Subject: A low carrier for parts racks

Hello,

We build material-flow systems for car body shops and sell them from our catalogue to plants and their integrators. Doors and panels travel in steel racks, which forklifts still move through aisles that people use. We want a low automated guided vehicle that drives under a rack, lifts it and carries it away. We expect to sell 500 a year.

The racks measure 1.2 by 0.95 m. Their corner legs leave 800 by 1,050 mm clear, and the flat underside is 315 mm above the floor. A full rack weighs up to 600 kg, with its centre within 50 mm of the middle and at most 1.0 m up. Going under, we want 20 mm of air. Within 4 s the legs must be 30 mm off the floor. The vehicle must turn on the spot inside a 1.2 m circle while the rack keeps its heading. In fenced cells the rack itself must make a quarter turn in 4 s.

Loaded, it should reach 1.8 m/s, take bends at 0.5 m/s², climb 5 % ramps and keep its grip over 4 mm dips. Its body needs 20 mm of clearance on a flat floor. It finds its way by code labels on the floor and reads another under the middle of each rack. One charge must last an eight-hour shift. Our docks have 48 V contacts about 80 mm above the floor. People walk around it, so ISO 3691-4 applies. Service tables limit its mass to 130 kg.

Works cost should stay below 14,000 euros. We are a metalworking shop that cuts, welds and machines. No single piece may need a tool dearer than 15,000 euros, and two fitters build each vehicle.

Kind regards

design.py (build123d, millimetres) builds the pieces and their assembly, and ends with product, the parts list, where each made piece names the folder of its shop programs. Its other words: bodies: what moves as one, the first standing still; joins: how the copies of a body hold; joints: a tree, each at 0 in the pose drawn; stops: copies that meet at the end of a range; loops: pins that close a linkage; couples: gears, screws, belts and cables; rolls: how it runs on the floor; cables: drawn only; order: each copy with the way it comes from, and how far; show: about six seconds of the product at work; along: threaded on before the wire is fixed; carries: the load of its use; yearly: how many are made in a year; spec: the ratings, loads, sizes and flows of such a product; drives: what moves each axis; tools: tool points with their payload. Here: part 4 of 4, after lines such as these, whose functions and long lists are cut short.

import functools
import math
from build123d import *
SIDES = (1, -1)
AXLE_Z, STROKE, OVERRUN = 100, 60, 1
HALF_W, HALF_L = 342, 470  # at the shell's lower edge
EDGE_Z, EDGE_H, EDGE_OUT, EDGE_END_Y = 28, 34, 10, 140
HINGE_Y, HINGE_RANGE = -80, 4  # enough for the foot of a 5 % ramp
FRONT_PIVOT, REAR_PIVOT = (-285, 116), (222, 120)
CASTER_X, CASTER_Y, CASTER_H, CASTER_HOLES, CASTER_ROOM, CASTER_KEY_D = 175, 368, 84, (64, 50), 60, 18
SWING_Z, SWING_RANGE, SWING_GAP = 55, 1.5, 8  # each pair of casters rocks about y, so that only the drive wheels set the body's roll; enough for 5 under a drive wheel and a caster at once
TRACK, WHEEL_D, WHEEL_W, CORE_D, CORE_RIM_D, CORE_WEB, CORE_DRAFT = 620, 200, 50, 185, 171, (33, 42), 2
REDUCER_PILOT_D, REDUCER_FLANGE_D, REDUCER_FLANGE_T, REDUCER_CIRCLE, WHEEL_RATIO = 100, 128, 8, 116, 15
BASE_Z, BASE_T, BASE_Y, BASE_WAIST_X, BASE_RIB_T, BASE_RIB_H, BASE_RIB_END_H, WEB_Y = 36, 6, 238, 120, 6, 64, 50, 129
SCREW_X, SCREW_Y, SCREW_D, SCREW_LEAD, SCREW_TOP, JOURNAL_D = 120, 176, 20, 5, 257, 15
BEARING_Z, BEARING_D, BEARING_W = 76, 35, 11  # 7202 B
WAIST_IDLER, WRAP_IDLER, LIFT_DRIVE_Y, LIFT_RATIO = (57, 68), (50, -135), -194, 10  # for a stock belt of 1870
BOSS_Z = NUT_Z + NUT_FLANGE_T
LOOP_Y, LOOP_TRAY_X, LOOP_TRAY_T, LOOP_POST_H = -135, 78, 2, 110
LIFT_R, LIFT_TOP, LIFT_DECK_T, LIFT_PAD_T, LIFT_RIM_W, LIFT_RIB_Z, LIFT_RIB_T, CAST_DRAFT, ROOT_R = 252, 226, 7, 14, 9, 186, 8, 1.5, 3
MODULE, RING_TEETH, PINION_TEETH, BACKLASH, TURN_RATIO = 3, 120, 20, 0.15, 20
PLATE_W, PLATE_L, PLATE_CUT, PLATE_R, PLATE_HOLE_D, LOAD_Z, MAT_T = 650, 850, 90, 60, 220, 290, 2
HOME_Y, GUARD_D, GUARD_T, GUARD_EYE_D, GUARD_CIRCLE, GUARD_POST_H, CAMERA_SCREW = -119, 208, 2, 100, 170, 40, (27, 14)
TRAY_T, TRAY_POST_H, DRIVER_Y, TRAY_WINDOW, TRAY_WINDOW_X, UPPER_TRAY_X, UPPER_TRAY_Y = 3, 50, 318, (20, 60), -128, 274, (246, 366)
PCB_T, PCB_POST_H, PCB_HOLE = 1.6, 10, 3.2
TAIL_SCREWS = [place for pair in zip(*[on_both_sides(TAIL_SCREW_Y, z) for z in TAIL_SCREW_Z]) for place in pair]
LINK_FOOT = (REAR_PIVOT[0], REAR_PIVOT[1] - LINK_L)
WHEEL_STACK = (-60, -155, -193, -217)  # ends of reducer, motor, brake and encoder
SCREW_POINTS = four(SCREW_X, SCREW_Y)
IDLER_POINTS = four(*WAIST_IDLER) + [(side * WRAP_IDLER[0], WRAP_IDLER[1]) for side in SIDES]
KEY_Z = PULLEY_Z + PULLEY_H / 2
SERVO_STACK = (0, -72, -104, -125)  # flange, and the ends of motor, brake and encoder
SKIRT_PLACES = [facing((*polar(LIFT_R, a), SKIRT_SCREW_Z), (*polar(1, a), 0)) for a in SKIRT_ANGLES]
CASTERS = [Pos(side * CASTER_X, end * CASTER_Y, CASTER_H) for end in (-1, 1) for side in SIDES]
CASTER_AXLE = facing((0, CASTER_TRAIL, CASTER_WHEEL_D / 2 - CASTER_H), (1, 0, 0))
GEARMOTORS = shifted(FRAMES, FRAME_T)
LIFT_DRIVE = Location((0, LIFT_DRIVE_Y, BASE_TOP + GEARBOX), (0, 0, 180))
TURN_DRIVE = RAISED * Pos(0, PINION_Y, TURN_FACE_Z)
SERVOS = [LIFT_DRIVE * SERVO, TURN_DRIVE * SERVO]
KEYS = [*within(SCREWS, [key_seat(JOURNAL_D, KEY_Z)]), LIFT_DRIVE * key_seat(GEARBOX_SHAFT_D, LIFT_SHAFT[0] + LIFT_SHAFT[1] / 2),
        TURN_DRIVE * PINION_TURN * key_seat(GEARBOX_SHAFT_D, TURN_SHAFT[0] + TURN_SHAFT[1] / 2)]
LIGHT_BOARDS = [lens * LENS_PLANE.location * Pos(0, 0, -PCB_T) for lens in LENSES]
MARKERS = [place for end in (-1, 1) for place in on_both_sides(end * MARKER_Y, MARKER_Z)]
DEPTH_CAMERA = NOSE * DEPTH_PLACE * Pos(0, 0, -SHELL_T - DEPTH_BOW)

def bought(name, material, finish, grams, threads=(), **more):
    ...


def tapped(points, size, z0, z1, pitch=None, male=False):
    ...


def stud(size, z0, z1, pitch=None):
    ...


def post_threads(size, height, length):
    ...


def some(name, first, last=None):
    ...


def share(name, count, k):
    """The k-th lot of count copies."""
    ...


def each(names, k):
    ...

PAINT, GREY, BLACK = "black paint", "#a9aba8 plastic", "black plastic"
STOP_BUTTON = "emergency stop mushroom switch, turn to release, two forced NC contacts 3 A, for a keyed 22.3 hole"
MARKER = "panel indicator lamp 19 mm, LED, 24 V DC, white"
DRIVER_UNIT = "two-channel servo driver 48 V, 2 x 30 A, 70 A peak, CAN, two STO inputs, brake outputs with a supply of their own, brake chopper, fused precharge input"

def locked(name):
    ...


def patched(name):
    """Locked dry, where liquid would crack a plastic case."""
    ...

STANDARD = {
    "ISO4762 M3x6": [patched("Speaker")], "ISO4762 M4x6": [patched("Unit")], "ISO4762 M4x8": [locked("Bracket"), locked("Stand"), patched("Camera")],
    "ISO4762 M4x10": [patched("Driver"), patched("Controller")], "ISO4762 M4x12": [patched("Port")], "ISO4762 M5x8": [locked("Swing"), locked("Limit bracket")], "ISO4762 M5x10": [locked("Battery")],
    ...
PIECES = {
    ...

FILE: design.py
    "Converter 24 V": bought("DC-DC converter 48 V to 24 V 150 W, potted", "aluminium", "aluminium", 170),
    "Converter 12 V": bought("DC-DC converter 48 V to 12 V 60 W, potted", "aluminium", "aluminium", 150),
    "Brake resistor": bought("braking resistor 1.5 ohm 100 W in an aluminium case, 5 kJ a stop, with a normally closed thermal switch, 150 C", "aluminium", "aluminium", 220),
    "Speaker": bought("voice speaker 8 ohm 5 W with a square flange", "zinc steel", "zinc steel", 138),
    "Wheel driver": bought(DRIVER_UNIT, "aluminium", "black anodised aluminium", 1000),
    "Lift and turntable driver": bought(DRIVER_UNIT, "aluminium", "black anodised aluminium", 1000),
    "Tray post": bought("hexagon standoff M5 x 50, male-female, stud 8", "steel", "zinc steel", 22, post_threads(5, TRAY_POST_H, 8)),
    "Loop tray post": bought("hexagon standoff M6 x 110, male-female, stud 6", "aluminium 6061", "aluminium", 25, post_threads(6, LOOP_POST_H, BASE_T)),
    "Board post": bought("hexagon standoff M3 x 10, male-female, stud 6", "brass", "brass", 2, post_threads(3, PCB_POST_H, 6)),
    "Antenna": bought("Wi-Fi antenna 2.4 and 5 GHz, stud M8", "abs", BLACK, 15, stud(8, 0, -10)),
    "Emergency stop button": bought(STOP_BUTTON, "pa6", "#e8c410 plastic", 14, stud(22, -13, -0.5, 1.5)),
    "Emergency stop button head": bought(STOP_BUTTON, "pa6", "#9c1c16 plastic", 9),
    "Emergency stop button nut": bought(STOP_BUTTON, "pa6", "grey plastic", 4, tapped([(0, 0)], 22, 0, 6, 1.5)),
    "Emergency stop button contacts": bought(STOP_BUTTON, "pa6", "grey plastic", 28),
    "Lit button": bought("panel push button 19 mm, flush, two poles, 5 A, lit 24 V", "stainless steel 304", "white plastic", 25, stud(19, 0, -16, 1)),
    "Power switch": bought("latching panel push button 19 mm, flush, two poles, 60 V 1 A, lit 24 V", "stainless steel 304", "white plastic", 25, stud(19, 0, -16, 1)),
    "Front marker lamp": bought(MARKER, "brass, nickel-plated", "white plastic", 35, stud(19, 0, -26, 1)),
    "Rear marker lamp": bought(MARKER, "brass, nickel-plated", "dark grey plastic", 35, stud(19, 0, -26, 1)),
    "Panel nut": bought("lock nut M19x1", "nickel brass", "nickel", 4, tapped([(0, 0)], 19, 0, 3, 1)),
    **{name: {"bought": size} for size, names in STANDARD.items() for name in names},
}

PIVOT_SCREW, CASTER_SCREW, FRAME_SCREW, WHEEL_SCREW, END_SCREW = map(locked, ("Pivot", "Caster", "Frame", "Wheel", "End"))
END_NAMES, SIDE_NAMES = ("Front", "Rear"), ("left", "right")
CASTER_NAMES = [f"{end.lower()} {side} caster" for end in END_NAMES for side in SIDE_NAMES]
STOP_BUTTON_PARTS = ["Emergency stop button", "Emergency stop button head", "Emergency stop button nut", "Emergency stop button contacts"]
PANEL_BUTTONS = [some("Lit button", 1, 2), ["Lit button-3", "Power switch-1"]]
END_SKINS, SLOT_WALL_COPIES = ["Front shell-1", "Tail cover-1"], [some("Slot wall", 1, 2), some("Slot wall", 3, 4)]
SHELL_CARRIERS = [*some("Shell bracket", 1, 3), "Door bracket-1", *some("Splash wall", 1, 4)]
WHEEL_UNIT_FIXED = ["Wheel reducer", "Wheel motor", "Wheel brake", "Wheel encoder"]


def pins(first, last):
    return some("Pivot pin", first, last) + some("Pivot shim", first, last) + some(PIVOT_SCREW, 3 * first - 2, 3 * last)


def gearmotor(name):
    return each([f"{name} {part}" for part in ("gearbox", "motor", "brake", "encoder")], 1)


def half(k):
    """What the front half (1) and the rear half (2) both carry."""
    end = END_NAMES[k - 1]
    return [*each([f"{end} floor", f"{end} caster bridge", f"{end} shell"], 1), *SLOT_WALL_COPIES[k - 1], *some(f"{end} rail", 1, 2), *some(f"{end} light lens", 1, 2), *some(f"{end} marker lamp", 1, 2),
            *each(["Swing pin", "Bumper beam", "Contact edge", "Lead grommet", "Scanner stand", "Laser scanner", "Scanner window", "Slot floor", "Slot roof", "Button pod", "Top cover",
                   *STOP_BUTTON_PARTS], k),
            *[copy for name, count in ((locked("Swing"), 3), ("Splash wall", 2), ("Clinch nut", 2), (locked("Bracket"), 8), (locked("Stand"), 4),
                                       (patched("Scanner"), 4), ("Light board", 2), (patched("Light board"), 4), ("Panel nut", 2), (patched("Cover"), 4)) for copy in share(name, count, k)],
            *SHELL_CARRIERS[2 * k - 2:2 * k], *PANEL_BUTTONS[k - 1], *share("Panel nut", 2, k + 2), *share("Clinch nut", 2, k + 2), *share("Pivot shim", 2, k + 4)]


def swing_axle(k):
    return [*each(["Swing axle", "Axle hub"], k), *share("Pivot bush", 2, k + 4), *share("Rubber buffer ring", 2, k + 4), *share("Caster plate", 2, k), *share(CASTER_SCREW, 8, k)]


def all_of(counts):
    return [copy for name, count in counts.items() for copy in some(name, 1, count)]


BODIES = {
    "lift base": ["Lift base-1"],
    "front chassis": [*half(1), *pins(1, 4), *some(patched("Unit"), 1, 8), *all_of({
        "Stop sleeve": 2, "Rubber stop ring": 2, locked("Stop"): 2, "Brake resistor": 1, "Navigation computer": 1, "Converter 24 V": 1, "Converter 12 V": 1, "Speaker": 1, patched("Speaker"): 4,
        "Lower tray": 1, "Upper tray": 1, "Tray post": 4, locked("Tray"): 4, "Wheel driver": 1, "Lift and turntable driver": 1, "Driver nut": 8, patched("Driver"): 8, "Board post": 8, patched("Board"): 8,
        "Power board": 1, "Control board": 1, "Antenna": 2, "Antenna nut": 2, "Depth camera": 1, patched("Depth camera"): 2,
        "Safety controller": 1, "Controller nut": 2, patched("Controller"): 2})],
    "rear chassis": [*half(2), *pins(5, 6), *some(patched("Unit"), 9, 14), *all_of({
        "Pivot bush": 2, "Wheel frame": 2, "Frame dowel": 4, FRAME_SCREW: 8, **dict.fromkeys(WHEEL_UNIT_FIXED, 2), locked("Reducer"): 12, "Axle bridge": 1, "Cable duct": 2, locked("Bridge"): 4,
        "Code camera": 2, patched("Camera"): 4, "Tail cover": 1, "Tail strap": 2, "Tail nut": 4, patched("Tail"): 4,
        "Charging port": 1, "Charging pad": 2, patched("Port"): 2, "Battery slide": 1, "Battery": 1, locked("Battery"): 2, "Main fuse": 1, "Contactor": 2})],
    "links": [*some("Link", 1, 2), "Cross tube-1", *some("Pivot bush", 5, 8)],
    **{f"{end.lower()} axle": swing_axle(k) for k, end in enumerate(END_NAMES, 1)},
    **{f"{side} wheel": [*each(["Tyre", "Wheel core", "Wheel reducer output"], k), *share("Wheel washer", 6, k), *share(WHEEL_SCREW, 6, k)] for k, side in enumerate(SIDE_NAMES, 1)},
    **{f"{side} wheel rotor": some("Wheel motor rotor", k) for k, side in enumerate(SIDE_NAMES, 1)},
    **{f"{name} fork": some("Caster fork", k) for k, name in enumerate(CASTER_NAMES, 1)},
    **{f"{name} wheel": some("Caster wheels", k) for k, name in enumerate(CASTER_NAMES, 1)},
    **{f"lift screw {k}": [*each(["Ball screw", "Lock nut", "Key", "Screw pulley"], k), *share("Screw bearing inner ring", 2, k)] for k in range(1, 5)},
    **{f"idler {k}": some("Idler roller", k) for k in range(1, 7)},
    "lift pulley": ["Motor pulley-1", "Lift gearbox shaft-1", "Key-5", "End washer-7", f"{END_SCREW}-7"],
    "lift rotor": ["Lift motor rotor-1"],
    "lift frame": [*gearmotor("Turntable"), *all_of({
        "Lift frame": 1, "Ball nut": 4, locked("Nut"): 16, "Guide bush": 4, "Limit flag": 1, locked("Flag"): 2, "Lift skirt": 1, locked("Skirt"): 8, locked("Turntable gearbox"): 4, "Slewing ring inner": 1,
        "Ring dowel": 2, locked("Ring"): 12, "Home switch": 1, "Home switch nut": 2, "Guard post": 4, "Camera guard": 1, "Camera window": 1, locked("Guard"): 4})],
    "top plate": all_of({"Top plate": 1, "Slewing ring gear": 1, locked("Plate"): 8, "Friction mat": 1, locked("Home target"): 1}),
    "pinion": ["Pinion-1", "Turntable gearbox shaft-1", "Key-6", "End washer-8", f"{END_SCREW}-8"],
    "turntable rotor": ["Turntable motor rotor-1"],
}


def joins_of_half(k):
    end = END_NAMES[k - 1]
    floor_plate, bridge, skin = f"{end} floor-1", f"{end} caster bridge-1", END_SKINS[k - 1]
    rails = some(f"{end} rail", 1, 2)
    return [*[[copy, floor_plate, "weld"] for copy in (*rails, bridge, f"Bumper beam-{k}")], *[[rail, bridge, "weld"] for rail in rails],  # MAG fillets
            [f"Axle hub-{k}", f"Swing axle-{k}", "weld"], *[[bush, f"Axle hub-{k}", "press"] for bush in share("Pivot bush", 2, k + 4)],
            *[[buffer, f"Swing axle-{k}", "glue"] for buffer in share("Rubber buffer ring", 2, k + 4)],
            [f"Contact edge-{k}", f"Bumper beam-{k}", "glue"], [f"Lead grommet-{k}", f"Bumper beam-{k}", "glue"],
            *[[copy, other, "glue"] for copy in each(["Slot floor", "Slot roof"], k) for other in (*SLOT_WALL_COPIES[k - 1], skin)],
            *[[copy, skin, "glue"] for copy in (f"Button pod-{k}", *some(f"{end} light lens", 1, 2))]]


JOINS = [
    *joins_of_half(1), *joins_of_half(2),
    ["Battery slide-1", "Rear caster bridge-1", "weld"], *[["Cross tube-1", link, "weld"] for link in some("Link", 1, 2)],
    *[[copy, "Lift base-1", "weld"] for copy in all_of({"Base rib": 2, "Base spar": 2, "Base web": 5, "Base cheek": 2})],
    *[[copy, rib, "weld"] for copy in all_of({"Base cheek": 2, "Base spar": 2}) for rib in some("Base rib", 1, 2)],
    *[[f"Base web-{k}", other, "weld"] for k, side in enumerate((2, 1, 1, 2), 1) for other in each(["Base cheek", "Base spar"], side)],
    *[["Base web-5", spar, "weld"] for spar in some("Base spar", 1, 2)],
    *[[f"Pivot bush-{2 * pair + k}", f"{seat}-{k}", "press"] for pair, seat in enumerate(("Rear rail", "Base cheek", "Link", "Link")) for k in (1, 2)],
    *[[f"Frame dowel-{k}", f"Rear rail-{(k + 1) // 2}", "press"] for k in range(1, 5)],
    *[[copy, "Lift frame-1", "press"] for copy in all_of({"Guide bush": 4, "Ring dowel": 2})],
    *[[f"Clinch nut-{k}", copy, "press"] for k, copy in enumerate(SHELL_CARRIERS, 1)],
    *[[f"Tail nut-{k}", f"Tail strap-{(k + 1) // 2}", "press"] for k in range(1, 5)],
    *[[copy, "Tail cover-1", "glue"] for copy in some("Tail strap", 1, 2)],
    *[[nut_copy, tray_copy, "press"] for k, tray_copy in enumerate(("Lower tray-1", "Upper tray-1"), 1) for nut_copy in share("Driver nut", 4, k)],
    *[[copy, "Upper tray-1", "press"] for copy in some("Controller nut", 1, 2)],
    *[[f"Rubber stop ring-{k}", f"Stop sleeve-{k}", "glue"] for k in (1, 2)],
    *[[f"Rubber buffer ring-{k}", f"Guide post-{k}", "glue"] for k in range(1, 5)],
    *[[f"Rubber buffer ring-{k + 4}", f"Stop collar-{k}", "glue"] for k in range(1, 5)],
    *[[f"Tyre-{k}", f"Wheel core-{k}", "overmould"] for k in (1, 2)],
    *[[f"Charging pad-{k}", "Charging port-1", "glue"] for k in (1, 2)],  # potted in the block as it is bought
    ["Friction mat-1", "Top plate-1", "glue"], ["Camera window-1", "Camera guard-1", "glue"],
]

X, Y, Z = [1, 0, 0], [0, 1, 0], [0, 0, 1]
UP, DOWN = Z, [0, 0, -1]


def hinge(name, on, at, axis, moves=None, **more):
    return {"name": name, "type": "hinge", "on": on, "moves": moves or name, "at": [round(v, 3) for v in at], "axis": axis, **more}


JOINTS = [
    # The floor under the six wheels sets these five; the links and the hinge's stops keep both pivots within 3 degrees
    hinge("base pivot", "lift base", (0, *FRONT_PIVOT), X, "front chassis", holds_by="load"),
    hinge("chassis hinge", "front chassis", (0, HINGE_Y, AXLE_Z), X, "rear chassis", range=[-HINGE_RANGE, HINGE_RANGE], holds_by="load"),
    hinge("link pivot", "rear chassis", (0, *LINK_FOOT), X, "links", holds_by="load"),
    *[hinge(f"{end} swing", f"{end} chassis", (0, way * CASTER_Y, SWING_Z), Y, f"{end} axle", range=[-SWING_RANGE, SWING_RANGE], holds_by="load") for way, end in ((-1, "front"), (1, "rear"))],
    *[hinge(f"{side} wheel", "rear chassis", (way * TRACK / 2, 0, AXLE_Z), X) for way, side in zip(SIDES, SIDE_NAMES)],
    *[hinge(f"{side} wheel rotor", "rear chassis", (place * Pos(0, 0, sum(WHEEL_STACK[:2]) / 2)).position, X) for place, side in zip(GEARMOTORS, SIDE_NAMES)],
    *[hinge(f"{name} swivel", f"{name.split()[0]} axle", place.position - (0, 0, 12), Z, f"{name} fork") for place, name in zip(CASTERS, CASTER_NAMES)],
    *[hinge(f"{name} wheel", f"{name} fork", (place * CASTER_AXLE).position, X) for place, name in zip(CASTERS, CASTER_NAMES)],
    {"name": "lift", "type": "slide", "on": "lift base", "moves": "lift frame", "at": [0, 0, BOSS_Z + STROKE], "axis": Z, "range": [-STROKE, 0]},
    *[hinge(f"lift screw {k}", "lift base", (x, y, BEARING_Z + BEARING_W), Z) for k, (x, y) in enumerate(SCREW_POINTS, 1)],
    *[hinge(f"idler {k}", "lift base", (x, y, KEY_Z), Z) for k, (x, y) in enumerate(IDLER_POINTS, 1)],
    hinge("lift pulley", "lift base", LIFT_DRIVE.position, Z),
    hinge("lift rotor", "lift base", (SERVOS[0] * Pos(0, 0, SERVO_STACK[1] / 2)).position, Y),
    hinge("turntable", "lift frame", (0, 0, LIFT_TOP + STROKE + 13), Z, "top plate"),
    hinge("pinion", "lift frame", TURN_DRIVE.position, Z),
    hinge("turntable rotor", "lift frame", (SERVOS[1] * Pos(0, 0, SERVO_STACK[1] / 2)).position, Y),
]

COUPLES = [
    *[{"follows": f"{side} wheel rotor", "drive": f"{side} wheel", "ratio": WHEEL_RATIO, "between": each(["Wheel motor rotor", "Wheel reducer output"], k),
       "unit": True} for k, side in enumerate(SIDE_NAMES, 1)],
    *[{"follows": f"lift screw {k}", "drive": "lift", "ratio": -360 / SCREW_LEAD, "between": each(["Ball screw", "Ball nut"], k), "unit": True} for k in range(1, 5)],
    {"follows": "lift pulley", "drive": "lift screw 4", "between": ["Motor pulley-1", "Screw pulley-4"], "belt": "Lift belt-1"},
    *[{"follows": f"idler {k}", "drive": f"lift screw {screw_k}", "between": [f"Idler roller-{k}", f"Screw pulley-{screw_k}"], "belt": "Lift belt-2", "crossed": True}
      for k, screw_k in enumerate((1, 2, 3, 4, 4, 3), 1)],
    {"follows": "lift rotor", "drive": "lift pulley", "ratio": LIFT_RATIO, "between": ["Lift motor rotor-1", "Lift gearbox shaft-1"], "unit": True},
    {"follows": "pinion", "drive": "turntable", "ratio": -RING_TEETH / PINION_TEETH, "between": ["Pinion-1", "Slewing ring gear-1"]},
    {"follows": "turntable rotor", "drive": "pinion", "ratio": TURN_RATIO, "between": ["Turntable motor rotor-1", "Turntable gearbox shaft-1"], "unit": True},
]

# Wheel: 2.39 N m x 15 x 0.9. Lift: 1.27 N m x 12.5 on a lead of 5, x 0.65. Turntable: 1.27 N m x 120 x 0.85. The drivers limit the peaks.
DRIVES = [
    *[{"joint": f"{side} wheel", "by": each(["Wheel motor", "Wheel motor rotor"], k), "rated": 32, "peak": 90, "speed": 1146, "brake": True} for k, side in enumerate(SIDE_NAMES, 1)],
    {"joint": "lift", "by": ["Lift motor-1", "Lift motor rotor-1"], "rated": 13000, "peak": 16000, "speed": 20, "brake": True},
    {"joint": "turntable", "by": ["Turntable motor-1", "Turntable motor rotor-1"], "rated": 130, "peak": 260, "speed": 120, "brake": True},
]


def put(copies, way=UP, travel=300):
    return {"put": [copies] if isinstance(copies, str) else copies, "from": list(way), "travel": travel}


def start(copies):
    return {"put": [copies] if isinstance(copies, str) else copies}


def group(name, *steps):
    return {"group": name, "steps": list(steps)}


def head_way(place):
    return [round(v, 4) for v in Plane(place).z_dir]


def back(way):
    return [-v for v in way]


def across(k):
    """Outward on the left (odd copies) or on the right."""
    return X if k % 2 else back(X)


def lengthwise(k):
    return back(Y) if k == 1 else Y


def pin_steps(k, way):
    pin = {"put": [f"Pivot pin-{k}"], "path": [[30 * v for v in way], [0, 0, 200]]}
    return [put(f"Pivot shim-{k}", UP, 120), pin, put(share(PIVOT_SCREW, 3, k), way, 30)]


def chassis_steps(k):
    """One half is welded; its swing axle is built aside, rises through the floor, and is shimmed and pinned."""
    end, inward = END_NAMES[k - 1], back(lengthwise(k))
    return [start(f"{end} floor-1"), put(f"{end} caster bridge-1"), put(some(f"{end} rail", 1, 2)), put(f"Bumper beam-{k}"), *([put("Battery slide-1")] if k == 2 else []),
            put(f"Lead grommet-{k}", X, 20),
            group(f"axle {k}", start(f"Swing axle-{k}"), put(f"Axle hub-{k}", inward, 130), put(f"Pivot bush-{2 * k + 7}", inward, 20), put(f"Pivot bush-{2 * k + 8}", back(inward), 20),
                  put(share("Rubber buffer ring", 2, k + 4), UP, 20), *[put(each(["Caster plate", "Caster fork", "Caster wheels"], c), DOWN, 100) for c in (2 * k - 1, 2 * k)],
                  put(share(CASTER_SCREW, 8, k), UP, 40)),
            put(f"@axle {k}", DOWN, 120), put(share("Pivot shim", 2, k + 4), DOWN, 60),
            {"put": [f"Swing pin-{k}"], "path": [[190 * v for v in inward], [0, 0, 200]]}, put(share(locked("Swing"), 3, k), inward, 30)]


def cartridge(k):
    """One lift screw with its pulley, bearings and housing."""
    bearings = [each(["Screw bearing outer ring", "Screw bearing inner ring"], b) for b in (2 * k - 1, 2 * k)]
    return [group(f"housing {k}", start(f"Bearing housing-{k}"), put(bearings[0], UP, 40), put(bearings[1], UP, 40), put(f"Bearing cap-{k}", UP, 20),
                  put(share(locked("Cap"), 4, k), UP, 30)),
            group(f"screw {k}", start(each(["Ball screw", "Ball nut"], k)), put(f"Key-{k}", X, 20), put(f"Screw pulley-{k}", DOWN, 90), put(f"@housing {k}", DOWN, 60),
                  put(f"Lock nut-{k}", DOWN, 50))]


def wheel_module(k):
    way = across(k)
    return [group(f"drive {k}", start(f"Wheel frame-{k}"), put(each([*WHEEL_UNIT_FIXED, "Wheel reducer output", "Wheel motor rotor"], k), way, 240),
                  put(share(locked("Reducer"), 6, k), way, 30)),
            put(f"@drive {k}", way, 300), put(share(FRAME_SCREW, 4, k), way, 40),
            group(f"wheel {k}", start(f"Wheel core-{k}"), {"put": [f"Tyre-{k}"], "in_place": "poured"}), put(f"@wheel {k}", way, 80),
            put(share("Wheel washer", 6, k), way, 30), put(share(WHEEL_SCREW, 6, k), way, 30)]


def stand_steps(k):
    port = [put(["Charging port-1", *some("Charging pad", 1, 2)], DOWN, 80), put(some(patched("Port"), 1, 2), UP, 20)] if k == 2 else []
    return [group(f"stand {k}", start(f"Scanner stand-{k}"), put(each(["Laser scanner", "Scanner window"], k), UP, 20), put(share(patched("Scanner"), 4, k), DOWN, 80), *port),
            put(f"@stand {k}"), put(share(locked("Stand"), 4, k))]


def shell_steps(k):
    end, out = END_NAMES[k - 1], lengthwise(k)
    view = head_way(DEPTH_CAMERA)
    camera = [put("Depth camera-1", back(view), 60), put(some(patched("Depth camera"), 1, 2), view, 20)]
    lights = [step for j in (1, 2) for n in [2 * k - 2 + j] for way in [back(head_way(LIGHT_BOARDS[n - 1]))] for step in (
        group(f"light {n}", start(f"{end} light lens-{j}"), put(f"Light board-{n}", way, 20), put(share(patched("Light board"), 2, n), way, 20)), put(f"@light {n}", back(out), 60))]
    markers = [step for j in (1, 2) for n in [2 * k - 2 + j] for way in [head_way(MARKERS[n - 1])] for step in (put(f"{end} marker lamp-{j}", way, 40),
        put(f"Panel nut-{n + 4}", back(way), 40))]
    fittings = [put(f"@slot {k}", out, 130), put(f"@pod {k}", back(out), 100), *lights]
    straps = [step for j in (1, 2) for way in [back(head_way(TAIL_SCREWS[2 * j - 1]))] for step in (
        group(f"strap {j}", start(f"Tail strap-{j}"), put(share("Tail nut", 2, j), way, 20)), put(f"@strap {j}", way, 20))]
    battery = [put("Battery-1", back(X), 600), put(some(locked("Battery"), 1, 2), UP, 160)]  # last, and by the way that it is changed
    tail = [group("tail", start("Tail cover-1"), *fittings, *straps), put("@tail", out, 260), *[put(some(patched("Tail"), n), head_way(place), 20) for n, place in enumerate(TAIL_SCREWS, 1)]]
    return [group(f"slot {k}", start(f"Slot floor-{k}"), put(SLOT_WALL_COPIES[k - 1], UP, 40), put(f"Slot roof-{k}", UP, 40)),
            group(f"pod {k}", start(f"Button pod-{k}"), put(each(STOP_BUTTON_PARTS[:2], k), out, 60), put(f"{STOP_BUTTON_PARTS[2]}-{k}", back(out), 30),
                  put(f"{STOP_BUTTON_PARTS[3]}-{k}", back(out), 30), put(PANEL_BUTTONS[k - 1], out, 60), put(share("Panel nut", 2, k), back(out), 40)),
            group(f"shell {k}", start(f"{end} shell-1"), *(fittings + camera if k == 1 else []), *markers),
            put(f"@shell {k}"), *(battery if k == 2 else []), put(f"Top cover-{k}"), put(share(patched("Cover"), 4, k), UP, 30), *(tail if k == 2 else [])]


ORDER = [
    *chassis_steps(2),
    *[step for k in (1, 2) for step in (put(f"Pivot bush-{k}", back(across(k)), 30), put(share("Frame dowel", 2, k), across(k), 30))],
    group("links", start("Cross tube-1"), *[put(f"Link-{k}", across(k), 20) for k in (1, 2)],
          *[step for k in (1, 2) for step in (put(f"Pivot bush-{k + 4}", across(k), 20), put(f"Pivot bush-{k + 6}", back(across(k)), 20))]),
    {"put": ["@links"], "path": [[0, -40, 0], [0, 0, 200]]}, *[step for k in (5, 6) for step in pin_steps(k, across(k))],
    group("front chassis", *chassis_steps(1)), put("@front chassis", back(Y), 200),
    *[step for k in (1, 2) for step in (*pin_steps(k, back(across(k))), group(f"stop {k}", start(f"Stop sleeve-{k}"), put(f"Rubber stop ring-{k}", across(k), 20)),
                                        put(f"@stop {k}", across(k), 30), put(some(locked("Stop"), k), across(k), 30))],
    *[step for k in range(1, 5) for step in cartridge(k)],
    group("lift base", start("Lift base-1"), put(some("Base rib", 1, 2)), put(some("Base cheek", 1, 2)), put(some("Base spar", 1, 2)), put(some("Base web", 1, 5)),
          *[put(f"Pivot bush-{k}", across(k), 20) for k in (3, 4)],
          put(some("Guide post", 1, 4)), put(some("Post washer", 1, 4), DOWN, 20), put(some(locked("Post"), 1, 4), DOWN, 30), put(some("Rubber buffer ring", 1, 4)),
          put([*gearmotor("Lift"), "Lift gearbox shaft-1", "Lift motor rotor-1"]), put("Key-5", back(X), 20), put("Motor pulley-1"),
          *[put(f"@screw {k}") for k in range(1, 5)], put(some(locked("Housing"), 1, 16), DOWN, 30),
          # The four nuts are set to one height, with their flanges square to the base, as the belts go on: a belt tooth is 0.125 of lift, a quarter turn of a nut 1.25
          put(some("Idler post", 1, 6)), put(some(locked("Idler post"), 1, 6), DOWN, 30), *[{"put": [belt], "in_place": "threaded"} for belt in some("Lift belt", 1, 2)],
          *[put(each(["Idler sleeve", "Idler roller"], k)) for k in range(1, 7)], put(some("End washer", 1, 7)), put(some(END_SCREW, 1, 7)),
          put(some(locked("Draw"), 1), back(Y), 40), put(some("Gearbox washer", 1, 4)), put(some(locked("Gearbox"), 1, 4)),
          put(some("Loop tray post", 1, 4)), put("Loop tray-1"), put(some(locked("Loop tray"), 1, 4)),
          group("limits", start("Limit bracket-1"), put(["Lowered switch-1", "Limit switch-1"], back(X), 20), put(some(patched("Limit switch"), 1, 4), X, 20)), put("@limits"),
          put(some(locked("Limit bracket"), 1, 2))),
    put("@lift base"), *[step for k in (1, 2) for step in (*pin_steps(k + 2, across(k)), *pin_steps(k + 6, back(across(k))))],
    *wheel_module(1), *wheel_module(2),
    *[step for k, copy in enumerate(SHELL_CARRIERS, 1) for step in (group(f"bracket {k}", start(copy), put(f"Clinch nut-{k}", DOWN, 20)), put(f"@bracket {k}"))],
    put(some(locked("Bracket"), 1, 16)),
    group("axle bridge", start("Axle bridge-1"), put("Code camera-1", DOWN, 20), put(some(patched("Camera"), 1, 2), DOWN, 40), put("Code camera-2", UP, 20),
          put(some(patched("Camera"), 3, 4), UP, 40)),
    put("@axle bridge"), put(some("Cable duct", 1, 2)), put(some(locked("Bridge"), 1, 4), UP, 30),
    group("pinion", start([*gearmotor("Turntable"), "Turntable gearbox shaft-1", "Turntable motor rotor-1"]), put("Key-6", head_way(KEYS[5]), 20)),
    group("guard", start("Camera guard-1"), put("Camera window-1", DOWN, 20)),
    group("lift frame", start("Lift frame-1"), put(some("Guide bush", 1, 4), DOWN, 40), put(some("Ring dowel", 1, 2), UP, 30),
          put("Limit flag-1", DOWN, 30), put(some(locked("Flag"), 1, 2), DOWN, 20),
          put("@pinion", DOWN, 100), put(some(locked("Turntable gearbox"), 1, 4), UP, 30), put(["Slewing ring inner-1", "Slewing ring gear-1"], UP, 60),
          put(some(locked("Ring"), 1, 12), UP, 40),
          put("Pinion-1", UP, 50), put("End washer-8", UP, 20), put(f"{END_SCREW}-8", UP, 20), put("Home switch-1", UP, 60), put("Home switch nut-1", UP, 40),
          put("Home switch nut-2", DOWN, 18),
          put(some("Guard post", 1, 4), UP, 30), put("@guard", UP, 30), put(some(locked("Guard"), 1, 4), UP, 20)),
    put("@lift frame"), put(some(locked("Nut"), 1, 16), UP, 120),
    *[step for k in range(1, 5) for step in (group(f"collar {k}", start(f"Stop collar-{k}"), put(f"Rubber buffer ring-{k + 4}", DOWN, 20)), put(f"@collar {k}", UP, 80))],
    put(some(locked("Collar"), 1, 4), UP, 80),
    put("Lift skirt-1", UP, 120), *[put(f"{locked('Skirt')}-{k}", head_way(place), 20) for k, place in enumerate(SKIRT_PLACES, 1)],
    put(all_of({"Main fuse": 1, "Contactor": 2, "Navigation computer": 1, "Converter 24 V": 1, "Converter 12 V": 1, "Brake resistor": 1, "Speaker": 1})),
    put(all_of({patched("Unit"): 14, patched("Speaker"): 4})), put(some("Board post", 1, 4)), put("Power board-1"), put(some(patched("Board"), 1, 4)),
    *[step for k in (1, 2) for step in stand_steps(k)], *[put(f"Contact edge-{k}", lengthwise(k), 360) for k in (1, 2)],
    group("lower tray", start("Lower tray-1"), put(some("Driver nut", 1, 4), DOWN, 20)), put("@lower tray"),
    put(some("Tray post", 1, 4)), put("Wheel driver-1"), put(some(patched("Driver"), 1, 4)),
    group("upper tray", start("Upper tray-1"), put(some("Driver nut", 5, 8) + some("Controller nut", 1, 2), DOWN, 20), put(some("Antenna", 1, 2), UP, 30), put(some("Antenna nut", 1, 2), DOWN, 20)),
    {"put": ["@upper tray"], "path": [[0, -10, 0], [0, 0, 300]]}, put(some(locked("Tray"), 1, 4)),
    put(["Lift and turntable driver-1", "Safety controller-1"]), put(some(patched("Driver"), 5, 8) + some(patched("Controller"), 1, 2)),
    put(some("Board post", 5, 8)), put("Control board-1"), put(some(patched("Board"), 5, 8)),
    *shell_steps(1), *shell_steps(2),

    group("top plate", start("Top plate-1"), put(some(locked("Home target"), 1), DOWN, 20), put("Friction mat-1", UP, 20)), put("@top plate", UP, 60), put(some(locked("Plate"), 1, 8), UP, 50),
]

FRONT, REAR, BASE, LIFT = "front chassis", "rear chassis", "lift base", "lift frame"
RED_WIRE, BLACK_WIRE, MOTOR_LEAD, ENCODER_LEAD, SIGNAL_LEAD, DATA_LEAD, SAFETY_LEAD = (f"{colour} rubber" for colour in ("red", "black", "orange", "green", "grey", "blue", "yellow"))
BEND, LOOP_FOOT, LOOP_TOP = 3.3, 162, 255  # bend radius in diameters; where the service loops begin and end


def waypoint(body, point, way):
    return [body, [round(v, 2) for v in point], [round(v, 3) for v in way]]


def cable(d, finish, *route):
    """A lead through these corners, bent round each; a body's name stands before the corners that it carries."""
    corners = []
    for item in route:
        if isinstance(item, str):
            body = item
        else:
            corners.append((body, Vector(item)))
    legs = [b - a for (_, a), (_, b) in zip(corners, corners[1:])]
    through = [waypoint(*corners[0], legs[0].normalized())]
    for k, (body, corner) in enumerate(corners[1:-1]):
        before, after = legs[k].normalized(), legs[k + 1].normalized()
        reach = BEND * d * math.tan(math.radians(before.get_angle(after)) / 2)
        through += [waypoint(body, corner - before * reach, before), waypoint(body, corner + after * reach, after)]
    return {"d": d, "finish": finish, "through": [*through, waypoint(*corners[-1], legs[-1].normalized())]}


def looped(d, finish, x, below, above):
    """A lead to the lift frame: one open turn over the loop tray takes up the stroke."""
    hand, rise = math.copysign(1, x), (LOOP_TOP - LOOP_FOOT) / 6
    turn = [waypoint(body, Vector(0, LOOP_Y, z) + Vector(x, 0).rotate(Axis.Z, 90 * k * hand), Vector(0, math.pi * abs(x) / 2, rise).rotate(Axis.Z, 90 * k * hand).normalized())
            for k, (body, z) in enumerate(((BASE, LOOP_FOOT + rise / 2), (BASE, LOOP_FOOT + 1.5 * rise), (LIFT, LOOP_TOP - rise)), 1)]
    ends = cable(d, finish, *below, BASE, (x, LOOP_Y, LOOP_FOOT)), cable(d, finish, LIFT, (x, LOOP_Y, LOOP_TOP), *above)
    return {"d": d, "finish": finish, "through": ends[0]["through"] + turn + ends[1]["through"]}


# Ties and plugs aren't drawn, and several cores in one sleeve are one cable
# Leads from half to half lie tied in the two ducts, power on the left and sensors on the right. Ahead of the ducts, clear of tyre and skirt, they step down to the
#   front rails' ties; the step takes up the hinge's swing of 7 mm. Leads across the nose are tied under the upper tray's edge, and those to the tail pass under the battery's way out.
# The leads of the wheel drives and the code cameras are tied along the lift base's cheeks and under the axle bridge, outside the belts.
# The power switch wakes the battery, whose protection board keeps every outlet dead while it is off. Rails:
#   48 V motors, 60 A and 100 A peak: battery, main fuse, two contactors in series, wheel driver, lift and turntable driver; back to the battery. 10 mm2 a pole throughout.
#   48 V auxiliary, 5 A: the battery's fused outlet, power board, the two converters, and through a resettable fuse the precharge of the drivers.
#     Each lead has a plug of its own series: inlet JST VH and 24 V converter Mini-Fit, 1.25 mm2; 12 V converter Micro-Fit, 0.75; precharge JST XH, 0.33; its enable JST PH, 0.22.
#   24 V, 5 A: its converter, control board; from there the drivers' logic, lights and buttons, and the safety controller, which feeds scanners, safety switches, contactor coils and brakes.
#   12 V, 5 A: its converter, navigation computer; from there both code cameras and the depth camera.
#   Charging, 30 A: charging port, the battery's fused inlet, which is live only while the docking sensor and the charger both answer. 6 mm2.
# Wheel driver: left and right wheel motor (22 A, 62 A peak) with their brakes (3 x 2.5 and 2 x 0.5 mm2), and their encoders (shielded); its chopper feeds the brake resistor.
# Lift and turntable driver: lift and turntable motor (11 A, held to 14 and 22 A peak) with their brakes, and their encoders.
# The drivers, battery, control board, safety controller and computer share one CAN line.
# Safety controller, 21 of its 32 inputs: two each from two stop buttons, two contact edges, two scanners, the lowered switch and the home switch; one each from the contactors'
#   mirror contacts, the reset button, the brake release button and the brake resistor's thermal switch. Its three encoder inputs read both wheels and the turntable.
#   13 of its 16 safe outputs: two contactor coils, each driver's two STO inputs and its brake supply, which has no other source, two complementary pairs that
#   pick one of four fields in the scanners, and the STOPPED line. One of its two relay contacts closes the 48 V coil of the precharge relay.
#   Fields: lowered, the body's width, long or short by the wheels' speed and direction, and 0.3 m/s at most in the short one, in which it docks; not lowered, the same two at the rack's width.
#   With a rack off home it drives no faster than 0.3 m/s. The scanners don't see the flanks, so turntable and spin are safely limited to 20 degrees a second,
#   0.3 m/s at the corner of a 1.2 m rack, from which the brake stops it in 3 degrees; only in a fenced zone do they turn at full speed.
#   A trip first has the motors brake (stop category 1); at standstill, or at once if the wheels don't slow, it drops STO, brake supply and contactors, and the springs
#   shut all four brakes whatever the drivers do. The thermal switch drops both contactors and the precharge at once, and so cuts off a shorted chopper.
#   After a stop button, a contact edge or the thermal switch only the reset button starts it again.
#   With a stop button latched, holding the rear button frees the wheel brakes alone, so that the carrier can be pushed; the motors stay without torque.
# Control board: inputs from the upper limit switch, the three buttons and the power switch's second pole; outputs to the marker lamps, the speaker and each corner light
#   by itself, so that the two on one side flash amber before a turn. The upper limit switch also reports a raised lift that sinks.
CABLES = [
    cable(6.5, RED_WIRE, REAR, (218, 355, 160), (241, 355, 160), (241, 355, 106), (290, 374, 106), (290, 374, 56)),  # battery plus to the main fuse
    cable(6.5, RED_WIRE, REAR, (290, 342, 56), (290, 342, 112), (290, 257, 112), (290, 257, 90)),  # main fuse to the first contactor
    cable(6.5, RED_WIRE, REAR, (290, 239, 90), (290, 239, 112), (290, 195, 112), (290, 195, 90)),  # contactor to contactor
    cable(6.5, RED_WIRE, FRONT, (106, -342, 117), (144, -342, 117), (157, -323, 127), (259, -323, 127), (259, -235, 127), (272, -205, 127), (272, -175, 127), REAR,
          (272, -175, 183), (272, 177, 183), (290, 177, 154), (290, 177, 90)),  # motor supply, plus: wheel driver to the second contactor
    cable(6.5, BLACK_WIRE, FRONT, (106, -326, 117), (117, -326, 117), (131, -330, 134), (236, -332, 134), (264, -294, 134), (264, -195, 134), REAR, (264, -195, 183),
          (264, 228, 183), (264, 280, 160), (218, 280, 160)),  # motor supply, minus: wheel driver to the battery
    cable(6.5, RED_WIRE, FRONT, (106, -342, 132), (128, -342, 132), (128, -342, 176), (106, -342, 176)),  # motor supply, plus, driver to driver
    cable(6.5, BLACK_WIRE, FRONT, (106, -326, 132), (131, -326, 132), (125, -326, 176), (106, -326, 176)),  # motor supply, minus, driver to driver
    cable(4, SIGNAL_LEAD, FRONT, (106, -314, 134), (121, -314, 134), (121, -314, 169), (106, -314, 169)),  # CAN and 24 V, driver to driver
    cable(9, MOTOR_LEAD, FRONT, (106, -294, 131), (189, -294, 131), BASE, (220, -266, 114), (220, -93, 114), REAR, (131, -31, 146), (131, -8, 146)),  # left wheel motor and brake
    cable(9, MOTOR_LEAD, FRONT, (-106, -294, 131), (-178, -294, 131), BASE, (-220, -266, 114), (-220, -84, 114), (-200, -53, 114), REAR, (-131, -53, 146),
          (-131, -8, 146)),  # right wheel motor and brake
    cable(7, MOTOR_LEAD, FRONT, (-106, -294, 186), (-129, -294, 186), (-130, -261, 174), BASE, (-68, -211, 133), (-68, -211, 73), (-68, -103, 73), (-38, -103, 73)),  # lift motor and brake
    looped(7, MOTOR_LEAD, 70, [FRONT, (106, -294, 170), (130, -294, 170), (130, -260, 162), BASE, (70, -210, 162)],
           [(70, 40, LOOP_TOP), (70, 119, 241), (38, 119, 241)]),  # turntable motor and brake
    looped(5, ENCODER_LEAD, 60, [FRONT, (106, -294, 185), (123, -294, 185), (123, -270, 162), BASE, (60, -208, 162)], [(60, 70, LOOP_TOP), (29.5, 70, 244)]),  # turntable encoder
    looped(5, ENCODER_LEAD, 50, [FRONT, (168, -262, 180), (168, -236, 180), (120, -236, 152), BASE, (50, -236, 162)],
           [(50, 20, LOOP_TOP), (50, 62, 239), (29.5, 62, 239)]),  # turntable encoder's second output to the safety controller
    cable(5, ENCODER_LEAD, FRONT, (-106, -310, 186), (-132, -310, 186), (-132, -265, 186), BASE, (-73, -207, 138), (-73, -207, 91), (-73, -48, 91), (-53.5, -48, 73),
          (-29.5, -48, 73)),  # lift encoder
    cable(5, ENCODER_LEAD, FRONT, (106, -294, 116), (205, -294, 116), BASE, (222, -266, 102), (222, -117, 102), REAR, (150, -30, 163), (66, 0, 163), (66, 0, 137)),  # left wheel encoder
    cable(5, ENCODER_LEAD, FRONT, (-106, -294, 116), (-110, -294, 116), BASE, (-197, -266, 116), (-222, -266, 102), (-222, -112, 102), REAR, (-158, -17, 150),
          (-154, 0, 162), (-66, 0, 162), (-66, 0, 137)),  # right wheel encoder
    cable(5, ENCODER_LEAD, FRONT, (200, -262, 180), (200, -239, 180), BASE, (222, -239, 126), (222, -94, 126), REAR, (153, -30, 155), (75, 0, 155), (75, 0, 137)),  # left wheel encoder's second output to the safety controller
    cable(5, ENCODER_LEAD, FRONT, (168, -262, 200), (168, -226, 200), (159, -216, 143), (130, -249, 137), (-125, -249, 137), (-143, -220, 126), BASE, (-222, -220, 126),
          (-222, -86, 126), REAR, (-162, 0, 155), (-75, 0, 155), (-75, 0, 137)),  # right wheel encoder's second output to the safety controller
    cable(5, BLACK_WIRE, FRONT, (-106, -342, 117), (-124, -342, 117), (-124, -313, 108), (-124, -254, 108), (39, -254, 108), (39, -275, 43), (57, -275, 43)),  # brake resistor
    cable(4, SAFETY_LEAD, FRONT, (131, -275, 43), (145, -275, 43), (145, -243, 143), (184, -243, 180), (184, -262, 180)),  # the brake resistor's thermal switch
    cable(5.5, RED_WIRE, REAR, (55, 440, 88), (137, 440, 88), (137, 440, 126), (222, 370, 126), (242, 355, 200), (218, 355, 200)),  # charging plus
    cable(5.5, BLACK_WIRE, REAR, (55, 440, 78), (170, 440, 78), (170, 440, 127), (230, 368, 127), (241, 330, 160), (218, 330, 160)),  # charging minus
    cable(5, BLACK_WIRE, FRONT, (280, -175, 50), (280, -175, 171), REAR, (273, -175, 190), (273, 239, 190), (234, 305, 160), (218, 305, 160)),  # power board to the battery's fused auxiliary outlet
    cable(5, BLACK_WIRE, FRONT, (280, -235, 50), (280, -235, 75), (214, -283, 75), (214, -283, 112), (214, -328, 112)),  # power board to the 24 V converter
    cable(5, BLACK_WIRE, FRONT, (280, -255, 50), (280, -255, 75), (216, -286, 75), (200, -297, 95), (-188, -297, 95), (-188, -322, 112), (-188, -328, 112)),  # power board to the 12 V converter
    cable(5, BLACK_WIRE, FRONT, (200, -372, 114), (200, -389, 114), (145, -389, 114), (145, -360, 205), (-101, -360, 205), (-112, -350, 195), (-215, -350, 195),
          (-215, -350, 176)),  # 24 V to the control board
    cable(5, BLACK_WIRE, FRONT, (-212, -328, 118), (-212, -320, 118), (-212, -293, 148), (-286, -250, 148), (-286, -250, 129)),  # 12 V to the computer
    cable(4.5, DATA_LEAD, FRONT, (-286, -206, 129), (-286, -206, 145), (-266, -229, 145), (-266, -229, 96), BASE, (-216, -184, 96), (-216, -173, 102),
          (-216, -111, 102), REAR, (-150, -30, 150), (-101, -35, 175), (-73, -8, 186), (-22, -8, 186)),  # rack camera
    cable(4.5, DATA_LEAD, FRONT, (-286, -184, 129), (-286, -184, 160), (-275, -208, 160), BASE, (-216, -208, 160), (-216, -208, 126), (-216, -85, 126), REAR,
          (-165, -30, 150), (-152, -12, 158), (-22, -12, 158)),  # floor camera
    cable(4.5, DATA_LEAD, FRONT, (-294, -228, 129), (-294, -228, 195), (-177, -332, 195), (-177, -374, 210), (151, -374, 210), (168, -374, 200), (168, -358, 200)),  # scanner data, computer to safety controller
    cable(4, DATA_LEAD, FRONT, (-294, -250, 129), (-294, -250, 133), (-259, -250, 200), (-130, -379, 200), (-115, -379, 216), (-20, -379, 216), (-20, -441, 216)),  # depth camera
    cable(4.5, SAFETY_LEAD, FRONT, (40, -420, 118), (56, -420, 118), (56, -392, 130), (112, -392, 130), (112, -392, 180), (222, -392, 180), (222, -358, 180)),  # front scanner
    cable(4.5, SAFETY_LEAD, FRONT, (176, -262, 200), (176, -241, 200), (135, -241, 152), (125, -249, 149), (-169, -249, 149), (-192, -218, 149), (-227, -218, 165),
          (-249, -219, 145), REAR, (-263, -218, 168), (-263, -197, 182), (-263, 146, 182), (-263, 146, 91), (-279, 201, 91), (-279, 381, 91), (-254, 391, 128),
          (-56, 391, 128), (-56, 420, 118), (-40, 420, 118)),  # rear scanner
    cable(4.5, SAFETY_LEAD, FRONT, (-106, -326, 132), (-122, -326, 132), (-122, -374, 153), (-122, -374, 204), (153, -374, 204), (180, -374, 180), (180, -358, 180)),  # wheel driver's two STO inputs and brake supply
    cable(4.5, SAFETY_LEAD, FRONT, (106, -310, 186), (117, -310, 186), (141, -374, 186), (168, -374, 180), (168, -358, 180)),  # lift and turntable driver's two STO inputs and brake supply
    cable(4, SAFETY_LEAD, FRONT, (160, -392, 219), (175, -392, 219), (196, -392, 200), (196, -358, 200)),  # front stop button
    cable(4, SAFETY_LEAD, FRONT, (184, -262, 200), (184, -230, 200), (142, -230, 151), (135, -255, 149), (-231, -255, 149), (-253, -242, 150), (-268, -208, 141), REAR,
          (-268, -166, 182), (-268, 137, 182), (-268, 193, 85), (-271, 200, 79), (-271, 382, 79), (-259, 382, 110), (-179, 382, 110), (-179, 382, 219),
          (-159, 392, 219), (-155, 392, 219)),  # rear stop button
    cable(4, SAFETY_LEAD, FRONT, (-337, -160, 48), (-288, -160, 48), (-234, -160, 92), (-213, -186, 92), (-213, -255, 137), (163, -255, 137), (163, -238, 153),
          (220, -249, 200), (220, -262, 200)),  # front contact edge
    cable(4, SAFETY_LEAD, FRONT, (192, -262, 200), (192, -240, 200), (148, -240, 154), (139, -249, 143), (-208, -249, 143), (-243, -236, 160), (-256, -236, 140),
          (-273, -211, 140), REAR, (-273, -167, 182), (-273, 151, 182), (-273, 151, 48), (-288, 160, 48), (-337, 160, 48)),  # rear contact edge
    cable(4, SAFETY_LEAD, FRONT, (226, -402, 205), (226, -385, 205), (252, -365, 200), (252, -358, 200)),  # reset button
    cable(4, SAFETY_LEAD, FRONT, (200, -262, 200), (200, -237, 200), (200, -237, 143), (177, -255, 143), (-214, -255, 143), (-239, -265, 152), (-263, -236, 142),
          (-274, -228, 142), REAR, (-274, -198, 194), (-263, -184, 187), (-263, 158, 187), (-274, 158, 167), (-274, 214, 87), (-274, 391, 87), (-274, 391, 105),
          (-274, 377, 124), (-193, 377, 124), (-193, 377, 201), (-185, 394, 201), (-185, 402, 201)),  # brake release button
    cable(4, SAFETY_LEAD, FRONT, (236, -262, 200), (236, -253, 200), (255, -221, 142), REAR, (255, -206, 157), (263, -186, 190), (263, 240, 190), (304, 240, 127),
          (304, 240, 82)),  # coil and mirror contact of the first contactor
    cable(4, SAFETY_LEAD, FRONT, (248, -262, 200), (248, -239, 200), (272, -239, 138), (272, -194, 138), REAR, (268, -194, 190), (268, 183, 190), (296, 183, 97),
          (304, 180, 89), (304, 180, 82)),  # coil and mirror contact of the second contactor
    cable(4, SAFETY_LEAD, FRONT, (280, -195, 50), (280, -195, 145), (280, -244, 145), (248, -244, 180), (248, -262, 180)),  # precharge enable
    cable(3, RED_WIRE, FRONT, (280, -215, 50), (280, -215, 69), (215, -289, 69), (156, -289, 122), (121, -308, 122), (121, -342, 187), (106, -342, 187)),  # precharge to the drivers' fused input
    cable(5, SIGNAL_LEAD, FRONT, (-230, -295, 176), (-230, -295, 209), (-145, -356, 209), (159, -356, 209), (159, -377, 185), (192, -377, 180), (192, -358, 180)),  # 24 V, CAN and status to the safety controller
    cable(4, SIGNAL_LEAD, FRONT, (-286, -228, 129), (-286, -228, 190), (-236, -297, 190), (-230, -315, 190), (-230, -315, 176)),  # CAN, computer to control board
    cable(4, SIGNAL_LEAD, FRONT, (-230, -335, 176), (-230, -335, 190), (-209, -342, 190), (-201, -342, 186), (-106, -342, 186)),  # CAN and 24 V, control board to the upper driver
    cable(4, SIGNAL_LEAD, FRONT, (106, -310, 116), (120, -310, 116), (165, -310, 141), (251, -310, 141), (251, -236, 141), (263, -230, 152), REAR, (263, -192, 195),
          (263, 238, 195), (263, 280, 200), (218, 280, 200)),  # CAN, wheel driver to battery
    cable(4, SIGNAL_LEAD, REAR, (55, 449, 83), (187, 449, 83), (232, 377, 126), (232, 330, 169), (232, 330, 200), (218, 330, 200)),  # CAN and docking sensor of the charging port
    looped(4, SAFETY_LEAD, 40, [FRONT, (176, -262, 180), (176, -247, 180), (161, -247, 168), (99, -247, 168), BASE, (51, -205, 168), (40, -198, 162)],
           [(40, HOME_Y, LOOP_TOP), (0, HOME_Y, LOOP_TOP), (0, HOME_Y, 270)]),  # home switch
    cable(4, SAFETY_LEAD, FRONT, (192, -262, 180), (192, -252, 180), BASE, (171, -217, 96), (171, -199, 96)),  # lowered switch
    cable(4, SIGNAL_LEAD, FRONT, (-140, -280, 176), (-140, -280, 190), (-140, -243, 190), (-140, -243, 141), (-130, -255, 131), (171, -255, 131), BASE,
          (171, -217, 164), (171, -181, 164)),  # upper limit switch
    cable(4, SIGNAL_LEAD, FRONT, (-200, -350, 176), (-200, -350, 187), (-162, -369, 209), (184, -369, 209), (184, -384, 205), (184, -402, 205)),  # front buttons
    cable(4, SIGNAL_LEAD, FRONT, (-215, -280, 176), (-215, -280, 195), (-230, -267, 195), (-268, -211, 142), REAR, (-268, -175, 187), (-268, 159, 187), (-268, 219, 96),
          (-268, 362, 96), (-263, 376, 96), (-263, 381, 120), (-185, 381, 120), (-185, 381, 209), (-185, 402, 209)),  # rear buttons
    cable(4, SIGNAL_LEAD, FRONT, (191, -402, 209), (191, -388, 209), (219, -388, 209), (219, -402, 209)),  # front button to button
    cable(4, SIGNAL_LEAD, REAR, (-192, 402, 205), (-192, 388, 205), (-220, 388, 205), (-220, 402, 205)),  # rear button to the power switch's lamp and second pole
    cable(4, SIGNAL_LEAD, REAR, (-226, 402, 205), (-226, 376, 205), (232, 376, 205), (232, 352, 200), (232, 305, 200), (218, 305, 200)),  # power switch to the battery
    cable(3, BLACK_WIRE, FRONT, (294, -127, 35), (294, -127, 173), REAR, (294, -140, 184), (273, -140, 196), (273, 141, 196), (294, 141, 196), (294, 127, 182),
          (294, 127, 35)),  # bonding strap across the hinge
    cable(4, SIGNAL_LEAD, FRONT, (-155, -350, 176), (-155, -350, 190), (-186, -369, 190), (-268, -369, 77), (-282, -353, 75), (-282, -353, 61)),  # speaker
    cable(2.5, BLACK_WIRE, FRONT, (-294, -206, 129), (-294, -206, 138), (-262, -262, 138), (-262, -276, 136), (-262, -276, 146)),  # first antenna
    cable(2.5, BLACK_WIRE, FRONT, (-294, -184, 129), (-294, -184, 139), (-262, -221, 134), (-262, -354, 134), (-262, -354, 146)),  # second antenna
    cable(4, SIGNAL_LEAD, FRONT, (-185, -350, 176), (-185, -350, 190), (-198, -376, 190), (-198, -376, 105), (-198, -405, 105), (-205, -421, 105)),  # front right light
    cable(4, SIGNAL_LEAD, FRONT, (-279, -390, 105), (-272, -374, 105), (-267, -374, 132), (-267, -235, 132), (-320, -235, 132), (-320, -235, 118)),  # front right marker lamp
    cable(4, SIGNAL_LEAD, FRONT, (-170, -350, 176), (-170, -350, 186), (-129, -340, 201), (-129, -379, 201), (150, -379, 201), (150, -379, 105), (198, -405, 105),
          (205, -421, 105)),  # front left light
    cable(4, SIGNAL_LEAD, FRONT, (279, -390, 105), (272, -374, 105), (272, -374, 132), (272, -235, 132), (320, -235, 132), (320, -235, 118)),  # front left marker lamp
    cable(4, SIGNAL_LEAD, FRONT, (-190, -280, 176), (-190, -280, 190), (-228, -265, 190), (-267, -224, 142), REAR, (-273, -197, 187), (-273, 152, 187), (-273, 228, 93),
          (-273, 387, 93), (-256, 387, 105), (-198, 387, 105), (-198, 405, 105), (-205, 421, 105)),  # rear right light
    cable(4, SIGNAL_LEAD, REAR, (-279, 390, 105), (-272, 374, 105), (-262, 374, 82), (-262, 259, 82), (-262, 259, 109), (-310, 235, 109), (-314, 235, 109)),  # rear right marker lamp
    cable(4, SIGNAL_LEAD, FRONT, (-165, -280, 176), (-165, -280, 190), (-145, -243, 190), (-145, -243, 131), (-130, -249, 131), (134, -249, 131), (153, -231, 131),
          (153, -231, 159), (241, -231, 159), (253, -231, 142), REAR, (270, -199, 155), (268, -199, 195), (268, 240, 195), (259, 268, 182), (198, 405, 105),
          (205, 421, 105)),  # rear left light
    cable(4, SIGNAL_LEAD, REAR, (279, 390, 105), (272, 374, 105), (287, 364, 132), (287, 235, 132), (320, 235, 132), (320, 235, 118)),  # rear left marker lamp
]

product = {
    "name": "Under-ride lifting AGV, mobile robot for 600 kg racks",
    "yearly": 500,
    "pieces": PIECES,
    "bodies": BODIES,
    "joins": JOINS,
    "joints": JOINTS,
    "loops": [{"between": ["lift base", "links"], "at": [0, *REAR_PIVOT], "axis": X}],
    "stops": [{"joint": "chassis hinge", "at": way * HINGE_RANGE, "between": ["Rubber stop ring-1", "Rear rail-1"]} for way in SIDES] +
             [{"joint": f"{end.lower()} swing", "at": way * SWING_RANGE, "between": [buffer, f"{end} caster bridge-1"]}
              for k, end in enumerate(END_NAMES, 1) for way, buffer in zip((-1, 1), share("Rubber buffer ring", 2, k + 4))],
    "couples": COUPLES,
    "drives": DRIVES,
    "tools": [{"on": "Friction mat-1", "at": [0, 0, LOAD_Z + STROKE], "payload_kg": 600}],  # its centre within 50 of the axis and 1000 of the floor; bends at 0.5 m/s2
    "carries": [{"on": ["Friction mat-1"], "newtons": 5886}],
    "rolls": {"along": back(Y), "wheels": [*[[f"{side} wheel", f"Tyre-{k}"] for k, side in enumerate(SIDE_NAMES, 1)],
                                           *[[f"{name} wheel", f"Caster wheels-{k}"] for k, name in enumerate(CASTER_NAMES, 1)]]},
    "cables": CABLES,
    "order": ORDER,
    "show": [{"move": {"lift": -STROKE}, "seconds": 1.2}, {"move": {"roll": 500}, "seconds": 1.5}, {"move": {"lift": 0}, "seconds": 1.5},
             {"move": {"turntable": 180}, "seconds": 1.5}, {"move": {"roll": 0}, "seconds": 1.5}],
    "spec": {"grams": 130000, "size": [2 * (HALF_W + EDGE_OUT), 2 * (HALF_L + EDGE_OUT), LOAD_Z + STROKE], "volts": 48, "run_hours": 8},
}
